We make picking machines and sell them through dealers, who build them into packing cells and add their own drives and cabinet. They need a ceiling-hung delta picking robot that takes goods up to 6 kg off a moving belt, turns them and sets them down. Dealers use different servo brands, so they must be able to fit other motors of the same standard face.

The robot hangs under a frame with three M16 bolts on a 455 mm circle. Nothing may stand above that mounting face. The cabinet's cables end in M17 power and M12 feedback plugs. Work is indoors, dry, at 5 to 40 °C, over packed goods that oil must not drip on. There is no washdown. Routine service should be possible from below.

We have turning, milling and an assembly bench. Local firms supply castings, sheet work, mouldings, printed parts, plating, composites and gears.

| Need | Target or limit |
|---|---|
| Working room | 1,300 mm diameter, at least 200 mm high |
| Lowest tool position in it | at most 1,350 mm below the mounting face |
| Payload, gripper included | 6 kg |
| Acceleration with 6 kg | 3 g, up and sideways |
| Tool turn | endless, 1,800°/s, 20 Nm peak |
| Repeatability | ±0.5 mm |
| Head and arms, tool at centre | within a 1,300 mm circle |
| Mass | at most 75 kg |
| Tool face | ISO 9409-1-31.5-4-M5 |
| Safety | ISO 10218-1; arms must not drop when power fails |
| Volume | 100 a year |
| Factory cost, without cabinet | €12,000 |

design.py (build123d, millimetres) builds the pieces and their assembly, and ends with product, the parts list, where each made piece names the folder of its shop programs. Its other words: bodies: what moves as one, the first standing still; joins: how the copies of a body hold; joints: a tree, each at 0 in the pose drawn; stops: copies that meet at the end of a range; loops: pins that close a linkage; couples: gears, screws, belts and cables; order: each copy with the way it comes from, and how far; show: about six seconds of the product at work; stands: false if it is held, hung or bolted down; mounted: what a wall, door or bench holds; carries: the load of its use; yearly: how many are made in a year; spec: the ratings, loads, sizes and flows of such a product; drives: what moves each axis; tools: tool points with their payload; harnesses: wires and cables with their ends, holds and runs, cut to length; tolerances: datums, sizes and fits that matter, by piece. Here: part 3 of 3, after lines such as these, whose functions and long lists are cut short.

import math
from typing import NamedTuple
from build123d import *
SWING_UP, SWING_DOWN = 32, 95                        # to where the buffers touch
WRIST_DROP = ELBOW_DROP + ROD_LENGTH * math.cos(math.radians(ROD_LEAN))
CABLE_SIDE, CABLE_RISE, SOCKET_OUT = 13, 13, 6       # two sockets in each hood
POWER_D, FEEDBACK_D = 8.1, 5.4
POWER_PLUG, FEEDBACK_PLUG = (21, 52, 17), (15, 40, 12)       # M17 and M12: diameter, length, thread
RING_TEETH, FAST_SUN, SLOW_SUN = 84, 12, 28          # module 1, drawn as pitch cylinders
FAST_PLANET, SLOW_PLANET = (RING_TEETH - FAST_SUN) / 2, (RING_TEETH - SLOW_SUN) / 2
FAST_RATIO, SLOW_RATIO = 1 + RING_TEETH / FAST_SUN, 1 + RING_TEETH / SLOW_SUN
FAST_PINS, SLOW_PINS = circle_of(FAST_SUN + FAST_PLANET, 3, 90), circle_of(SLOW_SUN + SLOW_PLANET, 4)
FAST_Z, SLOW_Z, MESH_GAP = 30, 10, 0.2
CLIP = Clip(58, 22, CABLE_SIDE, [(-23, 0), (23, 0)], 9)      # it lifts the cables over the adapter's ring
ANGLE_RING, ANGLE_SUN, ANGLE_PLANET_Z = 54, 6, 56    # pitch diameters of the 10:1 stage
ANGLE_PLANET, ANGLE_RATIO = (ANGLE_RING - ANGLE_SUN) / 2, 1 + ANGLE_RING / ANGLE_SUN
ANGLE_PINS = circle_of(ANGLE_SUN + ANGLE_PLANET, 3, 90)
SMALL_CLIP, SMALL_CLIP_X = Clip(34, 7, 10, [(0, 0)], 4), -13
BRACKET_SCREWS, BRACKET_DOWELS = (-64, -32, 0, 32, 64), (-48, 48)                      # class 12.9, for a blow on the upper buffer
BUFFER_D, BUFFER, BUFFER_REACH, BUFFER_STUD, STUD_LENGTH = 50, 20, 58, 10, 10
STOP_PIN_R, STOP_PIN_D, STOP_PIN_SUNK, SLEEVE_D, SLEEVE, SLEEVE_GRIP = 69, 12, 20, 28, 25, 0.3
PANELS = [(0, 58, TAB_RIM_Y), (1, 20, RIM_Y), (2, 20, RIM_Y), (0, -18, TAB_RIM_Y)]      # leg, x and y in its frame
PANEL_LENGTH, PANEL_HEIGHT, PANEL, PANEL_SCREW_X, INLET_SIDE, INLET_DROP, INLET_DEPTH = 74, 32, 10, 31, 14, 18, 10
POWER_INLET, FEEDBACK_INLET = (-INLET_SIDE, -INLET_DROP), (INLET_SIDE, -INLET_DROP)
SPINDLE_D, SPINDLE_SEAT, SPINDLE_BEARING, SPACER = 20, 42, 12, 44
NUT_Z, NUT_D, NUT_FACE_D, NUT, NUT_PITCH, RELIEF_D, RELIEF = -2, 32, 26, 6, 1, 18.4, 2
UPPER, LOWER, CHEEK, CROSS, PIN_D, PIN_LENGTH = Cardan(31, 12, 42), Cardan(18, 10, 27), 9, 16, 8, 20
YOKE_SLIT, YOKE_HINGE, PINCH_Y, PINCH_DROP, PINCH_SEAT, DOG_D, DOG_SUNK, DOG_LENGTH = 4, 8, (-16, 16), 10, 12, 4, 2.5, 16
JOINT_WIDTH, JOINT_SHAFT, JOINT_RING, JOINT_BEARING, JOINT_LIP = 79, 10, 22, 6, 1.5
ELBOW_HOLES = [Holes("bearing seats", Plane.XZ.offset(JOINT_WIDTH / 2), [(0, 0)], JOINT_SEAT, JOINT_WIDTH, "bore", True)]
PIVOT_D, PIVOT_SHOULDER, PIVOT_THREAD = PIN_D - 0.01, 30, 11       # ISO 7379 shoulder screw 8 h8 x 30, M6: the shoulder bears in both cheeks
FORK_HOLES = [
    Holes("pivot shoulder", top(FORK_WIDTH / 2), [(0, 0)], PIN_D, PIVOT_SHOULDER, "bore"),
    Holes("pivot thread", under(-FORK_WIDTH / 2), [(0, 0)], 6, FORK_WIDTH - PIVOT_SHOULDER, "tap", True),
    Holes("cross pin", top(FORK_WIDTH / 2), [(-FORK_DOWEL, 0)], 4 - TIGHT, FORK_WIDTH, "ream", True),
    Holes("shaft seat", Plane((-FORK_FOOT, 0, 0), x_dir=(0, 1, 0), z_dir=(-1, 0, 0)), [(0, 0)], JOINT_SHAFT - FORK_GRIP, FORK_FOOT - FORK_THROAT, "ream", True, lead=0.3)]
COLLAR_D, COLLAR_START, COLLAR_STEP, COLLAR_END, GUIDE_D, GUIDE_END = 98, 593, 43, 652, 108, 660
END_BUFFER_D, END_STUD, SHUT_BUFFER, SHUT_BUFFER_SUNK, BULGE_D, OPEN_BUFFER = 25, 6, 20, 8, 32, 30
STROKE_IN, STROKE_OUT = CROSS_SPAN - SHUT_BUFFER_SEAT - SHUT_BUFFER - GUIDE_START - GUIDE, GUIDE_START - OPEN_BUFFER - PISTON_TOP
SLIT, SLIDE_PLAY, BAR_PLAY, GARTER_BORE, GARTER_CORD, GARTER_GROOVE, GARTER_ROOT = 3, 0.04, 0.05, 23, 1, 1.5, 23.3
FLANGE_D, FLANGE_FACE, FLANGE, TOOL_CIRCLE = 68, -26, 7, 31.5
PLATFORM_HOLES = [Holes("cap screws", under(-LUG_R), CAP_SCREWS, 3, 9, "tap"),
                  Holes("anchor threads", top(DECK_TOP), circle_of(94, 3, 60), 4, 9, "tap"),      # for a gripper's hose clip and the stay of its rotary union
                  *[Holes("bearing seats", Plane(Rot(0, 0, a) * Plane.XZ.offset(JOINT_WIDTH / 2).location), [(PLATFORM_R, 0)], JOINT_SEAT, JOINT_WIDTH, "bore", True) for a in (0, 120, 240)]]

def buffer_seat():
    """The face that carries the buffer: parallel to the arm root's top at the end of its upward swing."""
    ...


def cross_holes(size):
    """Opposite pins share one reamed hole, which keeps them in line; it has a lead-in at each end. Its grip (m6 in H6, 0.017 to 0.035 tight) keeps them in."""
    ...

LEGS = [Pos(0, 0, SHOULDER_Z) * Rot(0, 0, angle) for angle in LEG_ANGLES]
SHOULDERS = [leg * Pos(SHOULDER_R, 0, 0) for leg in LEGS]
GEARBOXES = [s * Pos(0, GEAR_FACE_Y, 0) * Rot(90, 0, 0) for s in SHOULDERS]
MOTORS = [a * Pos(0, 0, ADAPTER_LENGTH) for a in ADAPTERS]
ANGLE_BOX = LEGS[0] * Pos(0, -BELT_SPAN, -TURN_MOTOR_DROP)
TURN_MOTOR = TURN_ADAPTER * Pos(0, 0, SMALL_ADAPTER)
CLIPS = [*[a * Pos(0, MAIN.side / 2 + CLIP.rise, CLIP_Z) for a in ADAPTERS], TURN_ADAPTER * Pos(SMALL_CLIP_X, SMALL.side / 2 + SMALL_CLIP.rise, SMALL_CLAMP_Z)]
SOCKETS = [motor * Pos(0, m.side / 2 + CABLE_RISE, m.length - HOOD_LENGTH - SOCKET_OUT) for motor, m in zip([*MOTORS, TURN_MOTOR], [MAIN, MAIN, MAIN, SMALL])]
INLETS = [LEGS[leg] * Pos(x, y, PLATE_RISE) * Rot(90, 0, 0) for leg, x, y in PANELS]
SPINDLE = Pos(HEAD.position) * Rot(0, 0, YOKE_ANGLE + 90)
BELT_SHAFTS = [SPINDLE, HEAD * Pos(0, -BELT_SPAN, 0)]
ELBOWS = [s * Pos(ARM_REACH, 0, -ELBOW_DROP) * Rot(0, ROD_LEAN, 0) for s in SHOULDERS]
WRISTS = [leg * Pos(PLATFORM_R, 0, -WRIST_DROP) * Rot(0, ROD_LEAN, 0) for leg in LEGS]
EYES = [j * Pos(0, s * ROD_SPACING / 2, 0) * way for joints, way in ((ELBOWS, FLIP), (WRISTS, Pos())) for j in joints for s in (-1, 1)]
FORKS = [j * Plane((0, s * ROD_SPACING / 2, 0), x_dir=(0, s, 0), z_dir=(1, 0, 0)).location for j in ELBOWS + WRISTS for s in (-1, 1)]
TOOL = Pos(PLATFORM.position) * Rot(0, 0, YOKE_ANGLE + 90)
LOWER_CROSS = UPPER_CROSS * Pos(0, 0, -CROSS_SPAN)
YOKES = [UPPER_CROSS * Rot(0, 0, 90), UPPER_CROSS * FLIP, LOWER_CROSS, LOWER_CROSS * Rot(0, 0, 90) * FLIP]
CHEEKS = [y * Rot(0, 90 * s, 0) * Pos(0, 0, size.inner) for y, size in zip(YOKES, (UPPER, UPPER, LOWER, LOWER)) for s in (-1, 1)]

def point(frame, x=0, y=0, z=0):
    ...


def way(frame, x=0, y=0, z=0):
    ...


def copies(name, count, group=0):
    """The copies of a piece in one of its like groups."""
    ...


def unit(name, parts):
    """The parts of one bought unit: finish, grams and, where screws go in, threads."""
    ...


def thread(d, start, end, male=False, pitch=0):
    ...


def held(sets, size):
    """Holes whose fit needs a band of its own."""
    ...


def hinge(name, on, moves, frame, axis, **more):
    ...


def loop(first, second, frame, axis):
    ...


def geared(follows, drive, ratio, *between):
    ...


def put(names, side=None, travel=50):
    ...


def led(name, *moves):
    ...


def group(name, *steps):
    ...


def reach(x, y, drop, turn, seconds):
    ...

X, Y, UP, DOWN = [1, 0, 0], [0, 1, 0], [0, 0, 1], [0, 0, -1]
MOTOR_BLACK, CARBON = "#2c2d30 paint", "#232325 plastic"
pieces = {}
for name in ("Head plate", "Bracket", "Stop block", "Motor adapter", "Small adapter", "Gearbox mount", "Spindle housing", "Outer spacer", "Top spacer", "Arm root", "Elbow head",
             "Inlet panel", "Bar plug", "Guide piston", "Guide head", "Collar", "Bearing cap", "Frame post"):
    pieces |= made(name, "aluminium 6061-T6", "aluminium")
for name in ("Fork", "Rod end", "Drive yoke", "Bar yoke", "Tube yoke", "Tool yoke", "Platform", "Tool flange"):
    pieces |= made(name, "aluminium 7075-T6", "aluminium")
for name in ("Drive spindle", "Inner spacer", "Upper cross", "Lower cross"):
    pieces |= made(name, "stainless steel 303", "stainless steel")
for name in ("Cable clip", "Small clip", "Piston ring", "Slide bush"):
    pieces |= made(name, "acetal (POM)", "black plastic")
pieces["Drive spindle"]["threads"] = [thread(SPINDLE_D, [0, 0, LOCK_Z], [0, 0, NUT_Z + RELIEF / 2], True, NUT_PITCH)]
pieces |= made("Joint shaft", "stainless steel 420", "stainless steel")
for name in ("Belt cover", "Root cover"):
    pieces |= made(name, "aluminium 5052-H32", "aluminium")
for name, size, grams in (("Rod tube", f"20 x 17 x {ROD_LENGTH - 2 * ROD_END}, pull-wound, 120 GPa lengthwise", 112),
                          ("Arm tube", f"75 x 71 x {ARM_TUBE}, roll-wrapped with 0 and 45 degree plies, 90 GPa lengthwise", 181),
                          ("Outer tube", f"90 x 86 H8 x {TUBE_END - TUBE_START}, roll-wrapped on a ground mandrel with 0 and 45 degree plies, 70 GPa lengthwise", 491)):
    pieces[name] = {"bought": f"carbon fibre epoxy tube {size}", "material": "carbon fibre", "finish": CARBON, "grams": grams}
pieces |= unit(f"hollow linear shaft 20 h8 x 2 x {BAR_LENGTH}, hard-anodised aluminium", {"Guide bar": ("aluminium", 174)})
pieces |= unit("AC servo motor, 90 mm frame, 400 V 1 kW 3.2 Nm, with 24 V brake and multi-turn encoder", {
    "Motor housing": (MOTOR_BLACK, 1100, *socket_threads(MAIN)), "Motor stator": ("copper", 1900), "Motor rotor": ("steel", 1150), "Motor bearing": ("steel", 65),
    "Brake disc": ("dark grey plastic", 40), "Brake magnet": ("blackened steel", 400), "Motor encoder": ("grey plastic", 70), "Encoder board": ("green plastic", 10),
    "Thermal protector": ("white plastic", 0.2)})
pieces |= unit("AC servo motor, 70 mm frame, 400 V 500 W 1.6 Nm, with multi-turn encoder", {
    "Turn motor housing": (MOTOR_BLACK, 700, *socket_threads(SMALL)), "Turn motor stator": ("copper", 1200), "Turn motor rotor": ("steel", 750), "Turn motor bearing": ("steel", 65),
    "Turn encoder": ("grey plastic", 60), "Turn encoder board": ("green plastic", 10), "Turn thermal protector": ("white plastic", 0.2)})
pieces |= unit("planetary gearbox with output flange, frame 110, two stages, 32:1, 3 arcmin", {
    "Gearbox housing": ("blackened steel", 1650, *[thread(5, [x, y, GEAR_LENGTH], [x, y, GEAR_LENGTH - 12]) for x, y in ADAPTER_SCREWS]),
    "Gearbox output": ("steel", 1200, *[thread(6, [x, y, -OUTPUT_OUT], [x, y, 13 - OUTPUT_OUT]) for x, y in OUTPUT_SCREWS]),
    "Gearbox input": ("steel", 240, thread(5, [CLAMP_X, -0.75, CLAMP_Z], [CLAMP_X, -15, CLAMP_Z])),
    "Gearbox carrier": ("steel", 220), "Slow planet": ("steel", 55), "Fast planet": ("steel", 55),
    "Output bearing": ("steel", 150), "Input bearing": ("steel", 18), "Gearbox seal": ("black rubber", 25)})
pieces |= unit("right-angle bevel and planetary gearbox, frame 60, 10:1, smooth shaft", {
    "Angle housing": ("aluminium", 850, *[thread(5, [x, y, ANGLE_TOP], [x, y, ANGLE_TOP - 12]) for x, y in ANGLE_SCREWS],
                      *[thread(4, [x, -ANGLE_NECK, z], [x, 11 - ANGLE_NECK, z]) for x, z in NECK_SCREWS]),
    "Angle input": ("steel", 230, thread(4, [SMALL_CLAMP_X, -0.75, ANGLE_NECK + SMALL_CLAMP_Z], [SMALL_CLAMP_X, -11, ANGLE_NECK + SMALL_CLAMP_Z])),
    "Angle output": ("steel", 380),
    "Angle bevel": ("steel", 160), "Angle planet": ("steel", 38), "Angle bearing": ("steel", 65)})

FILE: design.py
pieces |= {name: {"bought": size} for name, size in {
    "Bracket screw": "ISO4762 M10x35", "Stop screw": "ISO4762 M8x35", "Gearbox screw": "ISO4762 M5x20", "Adapter screw": "ISO4762 M5x30", "Clamp screw": "ISO4762 M5x16",
    "Small clamp screw": "ISO4762 M4x12", "Motor screw": "ISO4762 M6x20", "Clip screw": "ISO4762 M4x25", "Neck screw": "ISO4762 M4x25", "Turn motor screw": "ISO4762 M5x20",
    "Mount screw": "ISO4762 M6x25", "Housing screw": "ISO4762 M6x20", "Root screw": "ISO4762 M6x25", "Piston screw": "ISO4762 M8x25", "Guide screw": "ISO4762 M4x12",
    "Angle screw": "ISO10642 M5x20", "Pinch screw": "ISO4762 M6x25", "Cap screw": "ISO10642 M3x10", "Yoke screw": "ISO4762 M5x25", "Cover screw": "ISO7380 M4x10",
    "Mount washer": "ISO7089 M6", "Bracket dowel": "ISO2338 8x24", "Root dowel": "ISO2338 6x20", "Fork dowel": "ISO2338 4x35", "Stop dowel": "ISO2338 8x24",
    "Post screw": "ISO4762 M16x60", "Panel screw": "ISO4762 M5x45", "Small clip screw": "ISO4762 M4x16",
    "Root cover screw": "ISO7380 M3x8", "Earth screw": "ISO4762 M6x12", "Yoke dowel": "ISO2338 5x16", "Spindle outer ring": "BEARING 6004", "Spindle inner ring": "BEARING 6004"}.items()}
for name in ("Gearbox screw", "Motor screw", "Turn motor screw"):
    pieces[name]["finish"] = "zinc steel"
# Bearings are drawn as their rings, without single balls, rollers and seals
pieces |= unit("flanged ball bearing F6900-2RS, 10 x 22 x 6", {"Joint outer ring": ("steel", 8), "Joint inner ring": ("steel", 3)})
pieces |= unit("crossed roller bearing CRBH 4010 UU T1, 40 x 65 x 10, sealed and preloaded", {"Tool outer ring": ("steel", 90), "Tool inner ring": ("steel", 60)})
pieces |= unit("shoulder screw ISO 7379, 8 h8 x 30, M6, stainless", {"Pivot screw": ("stainless steel", 19, thread(6, [0, 0, -PIVOT_SHOULDER], [0, 0, -PIVOT_SHOULDER - PIVOT_THREAD], True))})
pieces |= unit("flanged wrapped bush 8 x 10 x 5.5, steel-backed PTFE", {"Eye bush": ("steel", 2)})
pieces |= unit("flanged wrapped bush 8 x 10 x 9.5, steel-backed PTFE", {"Cardan bush": ("steel", 2.8)})
pieces |= unit("precision shim ring 10 x 13 x 0.5, stainless", {"Joint shim": ("stainless steel", 0.2)})
pieces |= unit("timing pulley HTD 40-5M-15, bore 32 H8", {"Pulley": ("aluminium", 115)})
pieces |= unit("timing belt HTD 560-5M-15, high-power grade", {"Belt": ("black rubber", 32)})
pieces |= unit("pull dowel ISO 8735, 8 m6 x 20, hardened stainless", {"Cardan pin": ("stainless steel", 6)})
pieces |= unit(f"dowel pin ISO 8734, {STOP_PIN_D} m6 x {STOP_PIN_SUNK + SLEEVE}, hardened", {"Stop pin": ("steel", 40)})
pieces |= unit("keyless locking bush (shaft clamping set) 16 x 32 x 17, 80 Nm", {"Locking bush": ("steel", 75)})
pieces |= unit("locknut KM4, DIN 981, M20 x 1", {"Spindle nut": ("steel", 19, thread(SPINDLE_D, [0, 0, 0], [0, 0, NUT], pitch=NUT_PITCH))})
pieces |= unit("set screw with dog point ISO 4028, M6 x 16", {"Dog screw": ("blackened steel", 2.5, thread(6, [0, 0, DOG_LENGTH], [0, 0, 3], True))})
pieces |= unit(f"O-ring {GARTER_BORE} x {GARTER_CORD}, NBR, 50 Shore A", {"Bush O-ring": ("black rubber", 0.1)})
for name, d, length, stud, shore, grams in (("Buffer", BUFFER_D, BUFFER, BUFFER_STUD, 92, 75), ("Yoke buffer", END_BUFFER_D, SHUT_BUFFER, END_STUD, 80, 20),
                                            ("Piston buffer", END_BUFFER_D, OPEN_BUFFER, END_STUD, 80, 26)):
    pieces |= unit(f"polyurethane stop buffer {d} x {length}, {shore} Shore A, with M{stud} stud", {name: ("grey rubber", grams, thread(stud, [0, 0, 0], [0, 0, -STUD_LENGTH], True))})
pieces |= unit(f"polyurethane buffer sleeve {SLEEVE_D} x {SLEEVE}, 92 Shore A, for a {STOP_PIN_D} mm pin", {"Lower buffer": ("grey rubber", 16)})
pieces |= unit("serrated contact washer M6, which cuts through the anodising", {"Earth washer": ("stainless steel", 1)})
pieces |= unit("push-in blanking plug for an 8 mm hole", {"Access plug": ("black plastic", 0.4)})
pieces |= unit("M17 cable plug, 7 poles, 630 V 14 A", {"Power plug": (MOTOR_BLACK, 45, thread(17, [0, 0, SOCKET_OUT - 1], [0, 0, 0], pitch=1))})
pieces |= unit("M12 cable plug, 8 poles, screened", {"Feedback plug": (MOTOR_BLACK, 18, thread(12, [0, 0, SOCKET_OUT - 1], [0, 0, 0], pitch=1))})
pieces |= unit("M17 panel connector, 7 poles, 630 V 14 A, M20 x 1.5", {"Power inlet": ("nickel", 35, thread(20, [0, 0, 0], [0, 0, -INLET_DEPTH], True, 1.5))})
pieces |= unit("M12 panel connector, 8 poles, screened, M16 x 1.5", {"Feedback inlet": ("nickel", 18, thread(16, [0, 0, 0], [0, 0, -INLET_DEPTH], True, 1.5))})

# The fourth axis: motor, angle gearbox, belt, centre spindle, cardan, telescope, cardan, tool flange
bodies = {
    "head": ["Head plate-1"],
    "platform": ["Platform-1", "Bearing cap-1", *copies("Cap screw", 6), "Tool outer ring-1", *copies("Joint outer ring", 6, 1)],
    "turn rotor": ["Turn motor rotor-1", "Angle input-1", "Small clamp screw-1"],
    "angle bevel": ["Angle bevel-1"],
    "angle output": ["Angle output-1", "Locking bush-2", "Pulley-2"],
    "spindle": ["Drive spindle-1", *copies("Spindle inner ring", 2), "Inner spacer-1", "Spindle nut-1", "Locking bush-1", "Pulley-1",
                "Drive yoke-1", *copies("Pinch screw", 2), "Dog screw-1", *copies("Cardan bush", 2, 0)],
    "upper cross": ["Upper cross-1", *copies("Cardan pin", 4, 0)],
    "inner shaft": ["Bar yoke-1", *copies("Cardan bush", 2, 1), *copies("Guide bar", 4), *copies("Bar plug", 4), "Guide piston-1", "Piston ring-1", *copies("Piston screw", 4),
                    "Yoke buffer-1", "Piston buffer-1"],
    "outer shaft": ["Tube yoke-1", *copies("Cardan bush", 2, 2), "Outer tube-1", "Collar-1", "Guide head-1", *copies("Slide bush", 4), *copies("Bush O-ring", 4), *copies("Guide screw", 4)],
    "lower cross": ["Lower cross-1", *copies("Cardan pin", 4, 1)],
    "tool": ["Tool flange-1", "Tool yoke-1", *copies("Cardan bush", 2, 3), "Tool inner ring-1", "Yoke dowel-1", *copies("Yoke screw", 2)]}
# The spindle nut and every screw but the earth screw are also locked with medium threadlocker, which is not listed as a join
joins = [
    ["Angle input-1", "Turn motor rotor-1", "clamp"], ["Access plug-4", "Small adapter-1", "press"], ["Yoke dowel-1", "Tool flange-1", "press"],
    ["Drive yoke-1", "Drive spindle-1", "clamp"], ["Locking bush-1", "Drive spindle-1", "clamp"], ["Locking bush-2", "Angle output-1", "clamp"],
    *[[bush, pulley, "clamp"] for bush, pulley in zip(copies("Locking bush", 2), copies("Pulley", 2))],
    ["Outer tube-1", "Tube yoke-1", "glue"], ["Outer tube-1", "Collar-1", "glue"],
    *[[bar, "Bar yoke-1", "glue"] for bar in copies("Guide bar", 4)],
    *[[plug, bar, "glue"] for plug, bar in zip(copies("Bar plug", 4), copies("Guide bar", 4))],
    *[[bush, "Guide head-1", "snap"] for bush in copies("Slide bush", 4)],
    *[[bush, f"{yoke} yoke-1", "press"] for k, yoke in enumerate(("Drive", "Bar", "Tube", "Tool")) for bush in copies("Cardan bush", 2, k)],
    *[[pin, f"{cross} cross-1", "press"] for k, cross in enumerate(("Upper", "Lower")) for pin in copies("Cardan pin", 4, k)]]
joints, loops, couples, drives = [], [], [], []
SWAY = [-45, 45]
# Working room of the wrists: 1300 across from 770 to 1020 under the shoulders, then narrowing to 875 across at 1130. In it the shoulders run
# from -31 to 85 degrees and hold 44 Nm at most, and the crosses are 706 to 1157 apart; the telescope's buffers touch at 696 and 1184.
# With 6 kg, 200 Nm lift at 3 g everywhere; sideways they give 3 g near the middle and 1.7 g at the lower rim, and the controller keeps to that.
# Span and cardan angle depend on all three arms, so no stop at a shoulder can guard them: the controller's safety monitor works both out from the
# encoders, in jog too, and stops the drives. Behind it stand the telescope's buffers, which take the drives' stall (1.8 kN) and a run-in at half speed (27 J).
# One arm has its whole swing while the other two stand near the middle of theirs.
MID_SWING = 39


def planets(name, first, pins, frame, carrier, drive, ratio, ring):
    """The planets of one stage: each rides on its pin and rolls in the fixed ring."""
    for copy, pin in zip(copies(name, len(pins), first), pins):
        body = copy.lower().replace("-", " ")
        bodies[body] = [copy]
        joints.append(hinge(body, carrier, body, frame * Pos(*pin), UP))
        couples.append(geared(body, drive, ratio, copy, ring))


# The three legs: motor, gearbox, upper arm, elbow shaft, two rods, wrist shaft
for k in range(3):
    n, shoulder = k + 1, f"shoulder {k + 1}"
    bodies[f"arm {n}"] = [f"Arm root-{n}", f"Gearbox output-{n}", f"Root dowel-{n}", *copies("Root screw", 7, k), f"Arm tube-{n}", f"Elbow head-{n}", *copies("Joint outer ring", 2, k),
                          f"Root cover-{n}", *copies("Root cover screw", 3, k)]
    bodies[f"carrier {n}"] = [f"Gearbox carrier-{n}"]
    bodies[f"rotor {n}"] = [f"Motor rotor-{n}", f"Brake disc-{n}", f"Gearbox input-{n}", f"Clamp screw-{n}"]
    for name, j, seat in (("elbow", k, f"Elbow head-{n}"), ("wrist", k + 3, "Platform-1")):
        bodies[f"{name} {n}"] = [f"Joint shaft-{j + 1}", *[c for piece in ("Fork", "Fork dowel", "Pivot screw", "Joint inner ring", "Joint shim") for c in copies(piece, 2, j)]]
        joins += [[dowel, fork, "press"] for dowel, fork in zip(copies("Fork dowel", 2, j), copies("Fork", 2, j))]
        joins += [[fork, f"Joint shaft-{j + 1}", "press"] for fork in copies("Fork", 2, j)]
        joins += [[ring, seat, "press"] for ring in copies("Joint outer ring", 2, j)]
    joins += [[f"Arm tube-{n}", f"Arm root-{n}", "glue"], [f"Arm tube-{n}", f"Elbow head-{n}", "glue"], [f"Gearbox input-{n}", f"Motor rotor-{n}", "clamp"],
              [f"Root dowel-{n}", f"Arm root-{n}", "press"], [f"Access plug-{n}", f"Motor adapter-{n}", "press"], [f"Access plug-{n + 4}", f"Motor adapter-{n}", "press"],
              [f"Stop pin-{n}", f"Bracket-{n}", "press"], [f"Lower buffer-{n}", f"Stop pin-{n}", "press"], *[[dowel, f"Stop block-{n}", "press"] for dowel in copies("Stop dowel", 2, k)],
              *[[dowel, f"Bracket-{n}", "press"] for dowel in copies("Bracket dowel", 2, k)]]
    joints += [hinge(shoulder, "head", f"arm {n}", SHOULDERS[k], Y, range=[-SWING_UP, SWING_DOWN], after={f"shoulder {m}": MID_SWING for m in (1, 2, 3) if m != n}),
               hinge(f"carrier {n}", "head", f"carrier {n}", GEARBOXES[k] * Pos(0, 0, FAST_Z), DOWN),
               hinge(f"rotor {n}", "head", f"rotor {n}", MOTORS[k], DOWN),
               hinge(f"elbow {n}", f"arm {n}", f"elbow {n}", ELBOWS[k], Y, range=[-100, 35])]
    for r in (2 * k, 2 * k + 1):
        ends = [f"Rod end-{r + 1}", f"Rod end-{r + 7}"]
        bushes = [copies("Eye bush", 2, r), copies("Eye bush", 2, r + 6)]
        bodies[f"rod {r + 1}"] = [f"Rod tube-{r + 1}", *ends, *bushes[0], *bushes[1]]
        joins += [[end, f"Rod tube-{r + 1}", "glue"] for end in ends] + [[bush, end, "press"] for end, pair in zip(ends, bushes) for bush in pair]
        joints.append(hinge(f"rod {r + 1} sway", f"elbow {n}", f"rod {r + 1}", EYES[r], X, range=SWAY))
    joints.append(hinge(f"wrist {n} sway", f"rod {2 * k + 1}", f"wrist {n}", EYES[2 * k + 6], X, range=SWAY))
    loops.append(loop(f"rod {2 * k + 2}", f"wrist {n}", EYES[2 * k + 7], X))
    couples += [geared(f"carrier {n}", shoulder, SLOW_RATIO, f"Gearbox carrier-{n}", f"Gearbox output-{n}"),
                geared(f"rotor {n}", f"carrier {n}", FAST_RATIO, f"Gearbox input-{n}", f"Gearbox carrier-{n}")]
    planets("Slow planet", k, SLOW_PINS, GEARBOXES[k] * Pos(0, 0, SLOW_Z), f"arm {n}", shoulder, RING_TEETH / SLOW_PLANET, f"Gearbox output-{n}")
    planets("Fast planet", k, FAST_PINS, GEARBOXES[k] * Pos(0, 0, FAST_Z), f"carrier {n}", f"carrier {n}", RING_TEETH / FAST_PLANET, f"Gearbox carrier-{n}")
    # 3.2 Nm x 32 x 0.94 at 3000 rpm; the gearbox limits the peak
    drives.append({"joint": shoulder, "by": [f"Motor stator-{n}", f"Motor rotor-{n}"], "rated": 96, "peak": 200, "speed": 560, "brake": True})

joints += [
    hinge("wrist 1", "wrist 1", "platform", WRISTS[0], Y, range=[-50, 80]),
    hinge("tool turn", "head", "spindle", SPINDLE, UP),
    hinge("angle output", "head", "angle output", BELT_SHAFTS[1], UP),
    hinge("angle bevel", "head", "angle bevel", ANGLE_BOX, UP),
    hinge("turn rotor", "head", "turn rotor", TURN_MOTOR, UP),
    hinge("upper cardan 1", "spindle", "upper cross", YOKES[0], X, range=SWAY),
    hinge("upper cardan 2", "upper cross", "inner shaft", YOKES[1], X, range=SWAY),
    {"name": "telescope", "type": "slide", "on": "inner shaft", "moves": "outer shaft", "at": point(LOWER_CROSS, z=GUIDE_END), "axis": DOWN, "range": [-STROKE_IN, STROKE_OUT]},
    hinge("tool bearing", "platform", "tool", TOOL, UP),
    hinge("lower cardan", "tool", "lower cross", YOKES[3], X, range=SWAY)]
loops += [loop(f"wrist {k + 1}", "platform", WRISTS[k] * Pos(0, s * (JOINT_WIDTH / 2 - JOINT_LIP), 0), Y) for k in (1, 2) for s in (-1, 1)]
loops += [loop("outer shaft", "lower cross", YOKES[2] * Pos(s * (LOWER.inner + CHEEK / 2), 0, 0), X) for s in (-1, 1)]
couples += [{"follows": "angle output", "drive": "tool turn", "between": ["Pulley-2", "Pulley-1"], "belt": "Belt-1"},
            geared("angle bevel", "angle output", ANGLE_RATIO, "Angle bevel-1", "Angle output-1"), geared("turn rotor", "angle bevel", -1, "Angle input-1", "Angle bevel-1")]
planets("Angle planet", 0, ANGLE_PINS, ANGLE_BOX * Pos(0, 0, ANGLE_PLANET_Z), "angle output", "angle output", -ANGLE_RING / ANGLE_PLANET, "Angle output-1")
# 1.6 Nm x 10 x 0.9 gives 14 Nm; the belt limits it
drives.append({"joint": "tool turn", "by": ["Turn motor stator-1", "Turn motor rotor-1"], "rated": 12, "peak": 20, "speed": 1800})


def bushed(k):
    """A yoke's two bushes are pressed in from between its cheeks."""
    return [put(f"Cardan bush-{c + 1}", way(CHEEKS[c], z=-1), 12) for c in (2 * k, 2 * k + 1)]


def pinned(k):
    """A yoke's two pins go in under the bench press, until its ram stops flush with the cheek; a forked anvil carries the cross by its other two arms."""
    return [put(f"Cardan pin-{c + 1}", way(CHEEKS[c], z=1), 22) for c in (2 * k, 2 * k + 1)]


def forked(j):
    """Bearings, cross shaft, shims and forks of one elbow or wrist. The press jig backs the shaft and clocks it by its far cross hole or fork,
    holds the fork by its pivot bore, and stops the ram at the rods' spacing, so that no force passes through the balls."""
    sides = [(f + 1, way(FORKS[f], x=1), way(FORKS[f], z=1)) for f in (2 * j, 2 * j + 1)]
    return [*[put([f"Joint outer ring-{f}", f"Joint inner ring-{f}"], out, 10) for f, out, _ in sides], put(f"Joint shaft-{j + 1}", sides[0][1], 110),
            *[step for f, out, face in sides for step in (put(f"Joint shim-{f}", out, 16), put(f"Fork-{f}", out, 16), put(f"Fork dowel-{f}", face, 40))]]


order = [put("Head plate-1"), put(copies("Frame post", 3), UP), put(copies("Post screw", 3), DOWN, 80)]
for k in range(3):
    n = k + 1
    order += [group(f"bracket {n}", put(f"Bracket-{n}"), put(copies("Bracket dowel", 2, k), UP), put(f"Stop pin-{n}", way(LEGS[k], y=1)), put(f"Lower buffer-{n}", way(LEGS[k], y=1))),
              put(f"@bracket {n}", DOWN), put(copies("Bracket screw", len(BRACKET_SCREWS), k), UP),
              group(f"stop {n}", put(f"Stop block-{n}"), put(copies("Stop dowel", 2, k), UP), put(f"Buffer-{n}", way(SHOULDERS[k] * buffer_seat().location, z=1))),
              put(f"@stop {n}", DOWN), put(copies("Stop screw", 2, k), UP)]
order += [
    group("centre spindle", put("Spindle housing-1"), put(["Spindle outer ring-1", "Spindle inner ring-1"], UP, 80), put(["Outer spacer-1", "Inner spacer-1"], UP, 70),
          put(["Spindle outer ring-2", "Spindle inner ring-2"], UP), put("Drive spindle-1", DOWN, 110), put("Spindle nut-1", UP), put("Top spacer-1", UP)),
    put("@centre spindle", DOWN), put(copies("Housing screw", 4), DOWN),
    *[group(f"slide bush {n}", put(f"Slide bush-{n}"), put(f"Bush O-ring-{n}", DOWN, 20)) for n in (1, 2, 3, 4)],
    group("guide head", put("Guide head-1"), *[put(f"@slide bush {n}", UP, 70) for n in (1, 2, 3, 4)]),
    group("piston", put("Guide piston-1"), put("Piston ring-1", UP), put("Piston buffer-1", UP)),
    group("drive yoke", put("Drive yoke-1"), *bushed(0), put("Upper cross-1", DOWN), *pinned(0)),
    group("tool yoke", put("Tool yoke-1"), *bushed(3), put("Lower cross-1", UP), *pinned(3)),
    group("outer shaft", put("Tube yoke-1"), *bushed(2), put("@tool yoke", DOWN), *pinned(2), put("Outer tube-1", UP), put("Collar-1", UP)),
    # The guide head is the bars' jig: it stands at the piston while those screws are tightened, and at the yoke while the retaining compound cures in the sockets.
    *[group(f"bar {n}", put(f"Guide bar-{n}"), put(f"Bar plug-{n}", DOWN)) for n in (1, 2, 3, 4)],
    group("cage", put("@guide head"), *[put(f"@bar {n}", DOWN, 180) for n in (1, 2, 3, 4)], put("@piston", DOWN), put(copies("Piston screw", 4), DOWN)),
    group("telescope", put("Bar yoke-1"), *bushed(1), put("@drive yoke", UP), *pinned(1), put("Yoke buffer-1", DOWN), put("@cage", DOWN),
          put("@outer shaft", DOWN, 540), put(copies("Guide screw", 4), UP, 25)),
    put("@telescope", DOWN), put("Dog screw-1", way(YOKES[0], x=1)), put(copies("Pinch screw", 2), way(YOKES[0], x=1), 60),
    group("platform", put("Platform-1"), put(["Tool outer ring-1", "Tool inner ring-1"], DOWN), put("Bearing cap-1", DOWN), put(copies("Cap screw", 6), DOWN),
          put("Tool flange-1", DOWN), put("Yoke dowel-1", UP), *forked(3), *forked(4), *forked(5)),
    put("@platform", DOWN), put(copies("Yoke screw", 2), DOWN)]
for k in range(3):
    n, back, front, out = k + 1, way(MOTORS[k], z=1), way(MOTORS[k], z=-1), way(LEGS[k], x=1)
    order += [put([*[f"Gearbox {part}-{n}" for part in ("housing", "output", "seal", "carrier", "input")], *copies("Output bearing", 2, k), f"Input bearing-{n}",
                   *copies("Slow planet", 4, k), *copies("Fast planet", 3, k)], back),
              put(f"Clamp screw-{n}", UP, 30), put(copies("Gearbox screw", 8, k), back),
              group(f"arm {n}", put(f"Arm root-{n}"), put(f"Root dowel-{n}", back, 20), put(f"Arm tube-{n}", out), put(f"Elbow head-{n}", out), *forked(k)),
              led(f"@arm {n}", way(MOTORS[k], z=-14), [0, 0, -150]), put(copies("Root screw", 7, k), front, 150),
              put(f"Root cover-{n}", front, 10), put(copies("Root cover screw", 3, k), front, 15)]
order += [
    group("fourth drive", put(["Angle housing-1", "Angle input-1", "Angle bevel-1", "Angle output-1", *copies("Angle planet", 3), *copies("Angle bearing", 4)]),
          put("Small clamp screw-1", UP), put("Small adapter-1", way(TURN_MOTOR, z=1)), put(copies("Neck screw", 4), way(TURN_MOTOR, z=1)),
          put(["Turn motor housing-1", "Turn motor stator-1", "Turn thermal protector-1", "Turn motor rotor-1", *copies("Turn motor bearing", 2), "Turn encoder-1", "Turn encoder board-1"],
              way(TURN_MOTOR, z=1)),
          put(copies("Turn motor screw", 4), way(TURN_MOTOR, z=1), 300), put("Access plug-4", UP), put("Small clip-1", UP), put("Small clip screw-1", UP),
          put("Gearbox mount-1", UP), put(copies("Angle screw", 4), UP)),
    put("@fourth drive", DOWN), put(copies("Mount washer", 4), DOWN, 20), put(copies("Mount screw", 4), DOWN, 30),
    group("belt drive", put(copies("Pulley", 2)), {"put": ["Belt-1"], "in_place": "wound"}), put("@belt drive", UP),      # the endless belt is laid over the loose pulleys
    put(copies("Locking bush", 2), UP), put("Belt cover-1", UP), put(copies("Cover screw", 6), UP)]
for k in range(3):
    n, back = k + 1, way(MOTORS[k], z=1)
    order += [group(f"adapter {n}", put(f"Motor adapter-{n}"), put(f"Cable clip-{n}", UP), put(copies("Clip screw", 2, k), UP)),
              put(f"@adapter {n}", back, 130), put(copies("Adapter screw", 4, k), back, 90),
              put([*[f"{part}-{n}" for part in ("Motor housing", "Motor stator", "Thermal protector", "Motor rotor", "Brake disc", "Brake magnet", "Motor encoder", "Encoder board")],
                   *copies("Motor bearing", 2, k)], back),
              put(copies("Motor screw", 4, k), back, 330), led(f"Access plug-{n}", [0, 0, 25], way(LEGS[k], x=120)), put(f"Access plug-{n + 4}", DOWN)]
for r in range(6):
    rod = [put(f"Rod tube-{r + 1}")]
    for e in (r, r + 6):
        rod += [put(f"Rod end-{e + 1}", way(EYES[e], z=-1)), *[put(bush, way(EYES[e], x=s), 10) for bush, s in zip(copies("Eye bush", 2, e), (-1, 1))]]
    order += [group(f"rod {r + 1}", *rod), put(f"@rod {r + 1}", way(FORKS[r], x=1), 30), put([f"Pivot screw-{r + 1}", f"Pivot screw-{r + 7}"], way(FORKS[r], z=1), 40)]
for k in range(4):
    n, out = k + 1, way(INLETS[k], z=1)
    order += [group(f"inlets {n}", put(f"Inlet panel-{n}"), put(f"Power inlet-{n}", out), put(f"Feedback inlet-{n}", out)), put(f"@inlets {n}", out), put(copies("Panel screw", 2, k), DOWN)]
order += [put("Earth washer-1", DOWN, 20), put("Earth screw-1", DOWN, 20)]
order += [put([f"Power plug-{k + 1}", f"Feedback plug-{k + 1}"], way(SOCKETS[k], z=-1), 20) for k in range(4)]

# Supply: the cabinet (400 V three-phase, with its fuses and drives) is left out; its cables plug into the eight inlets under the head plate's rim.
#   Motor phases  drives 1 to 3, 400 V, 2.2 A rated and 7 A peak; drive 4, 1.2 A and 4 A: power inlets 1 to 4, cables "Power 1" to "Power 4"
#   Brakes        24 V, 0.5 A each, from the safe brake outputs of drives 1 to 3: two cores of "Power 1" to "Power 3"
#   Encoders      12 V, 0.1 A each, with EnDat 2.2 data, which also carries the winding's PTC, to drives 1 to 4: feedback inlets, cables "Feedback 1" to "Feedback 4"
#   Earth         each motor by the PE core of its power cable; the head plate by its own earth screw
#   Stop          the cell's stop buttons and door switches cut the drives' torque in two channels and drop the brakes
PHASES = [("U", "1", "brown"), ("V", "2", "black"), ("W", "3", "grey")]
BRAKE = [("BRAKE+", "4", "red", 0.5), ("BRAKE-", "5", "blue", 0.5)]
ENDAT = [("SENSE0", "1", "white", 0.01), ("SENSE+", "2", "blue", 0.01), ("DATA+", "3", "grey", 0.02), ("DATA-", "4", "pink", 0.02),
         ("0V", "5", "green", 0.1), ("CLOCK-", "6", "yellow", 0.02), ("CLOCK+", "7", "violet", 0.02), ("+12V", "8", "brown", 0.1)]


def motor_cable(name, k, hand, inlet, by, plug, kind, d, lengths, bight, cores):
    """From a plug at the motor's hood along the motor's top, through the clip on its adapter, and in a half turn to the back of its inlet."""
    n, shoulder, forward = k + 1, k < 3, way(SOCKETS[k], z=-1)
    turn = [point(LEGS[PANELS[k][0]], *p) for p in bight]
    return {"name": f"{name} {n}",
            "ends": {"motor": {"on": f"Motor housing-{n}" if shoulder else "Turn motor housing-1", "drawn": f"{name} plug-{n}", "by": by, "at": point(SOCKETS[k], hand * CABLE_SIDE, 0, -plug[1]), "out": forward,
                               "fitted_in_place": True},
                     "inlet": {"on": f"{name} inlet-{n}", "by": "mould", "at": point(INLETS[k], *inlet, PANEL / 2 - INLET_DEPTH), "out": way(INLETS[k], z=-1)}},
            "holds": {"clip": {"by": f"Cable clip-{n}" if shoulder else "Small clip-1", "at": point(CLIPS[k], hand * (CLIP if shoulder else SMALL_CLIP).side), "along": forward}},
            "runs": [["motor", lengths[0], "clip", lengths[1], *turn, "inlet"]],
            "cables": [{"kind": kind, "d": d, "from": "inlet", "to": "motor", "cores": [[f"M{n} {net}", pin, pin, colour, amps] for net, pin, colour, amps in cores]}]}


# For each drive: the free lengths, and points of the half turn in its leg's frame
POWER_RUNS = [((210, 250), [(108, -152, 80), (60, -205, 84)]), *[((210, 240), [(80, -122, 82)])] * 2, ((190, 145), [(-18, -213, 52)])]
FEEDBACK_RUNS = [((222, 190), [(100, -170, 80)]), *[((222, 170), [(80, -140, 82)])] * 2, ((201, 135), [(-12, -224, 52)])]
harnesses = []
for k in range(4):
    power = [*[(*phase, 2.2 if k < 3 else 1.2) for phase in PHASES], ("PE", "7", "green-yellow", 0), *(BRAKE if k < 3 else [])]
    harnesses += [motor_cable("Power", k, 1, POWER_INLET, "M17 7", POWER_PLUG, "6x0.75 screened cable 600 V", POWER_D, *POWER_RUNS[k], power),
                  motor_cable("Feedback", k, -1, FEEDBACK_INLET, "M12 8", FEEDBACK_PLUG, "8x0.14 screened cable", FEEDBACK_D, *FEEDBACK_RUNS[k], ENDAT)]

tolerances = {
    "Upper cross": held(cross_holes(UPPER)[:2], "H6"), "Lower cross": held(cross_holes(LOWER)[:2], "H6"),
    "Elbow head": held(ELBOW_HOLES, "JS7"), "Platform": held(PLATFORM_HOLES[2:], "JS7"),
    "Fork": held(FORK_HOLES[-1:], "H6"), "Joint shaft": {"features": [{"at": [0, 0, 0], "d": JOINT_SHAFT, "size": "h5"}]}}

product = {
    "name": "Four-axis delta picking robot, 1300 mm, 6 kg",
    "yearly": 100,
    "pieces": pieces, "bodies": bodies, "joins": joins, "joints": joints, "loops": loops, "couples": couples, "drives": drives, "order": order, "harnesses": harnesses,
    "tolerances": tolerances,
    "stops": [*[{"joint": f"shoulder {n}", "at": -SWING_UP, "between": [f"Arm root-{n}", f"Buffer-{n}"]} for n in (1, 2, 3)],
              *[{"joint": f"shoulder {n}", "at": SWING_DOWN, "between": [f"Arm root-{n}", f"Lower buffer-{n}"]} for n in (1, 2, 3)],
              {"joint": "telescope", "at": -STROKE_IN, "between": ["Guide head-1", "Yoke buffer-1"]},
              {"joint": "telescope", "at": STROKE_OUT, "between": ["Guide head-1", "Piston buffer-1"]}],
    "tools": [{"on": "Tool flange-1", "at": point(TOOL, z=FLANGE_FACE), "payload_kg": 6}],
    "carries": [{"on": ["Tool flange-1"], "newtons": 240}],      # 6 kg, lifted at 3 g
    "stands": False, "mounted": ["Head plate-1"],      # on its three posts, under the cell's frame
    "show": [reach(-620, -100, 880, 0, 0.7), reach(-620, -100, 1000, 0, 0.3), reach(-620, -100, 880, 0, 0.3),
             reach(500, 100, 880, 180, 0.9), reach(500, 100, 1000, 180, 0.3), reach(500, 100, 880, 180, 0.3),
             reach(-100, -450, 880, 90, 0.7), reach(-100, -450, 1000, 90, 0.3), reach(-100, -450, 880, 90, 0.3),
             reach(-100, 450, 880, -90, 0.8), reach(-100, 450, 1000, -90, 0.3), reach(-100, 450, 880, -90, 0.3), reach(0, 0, WRIST_DROP, 0, 0.6)],
    "spec": {"grams": 65000,
             "loads": [{"joint": "tool turn", "newton_metres": 20}]},
}
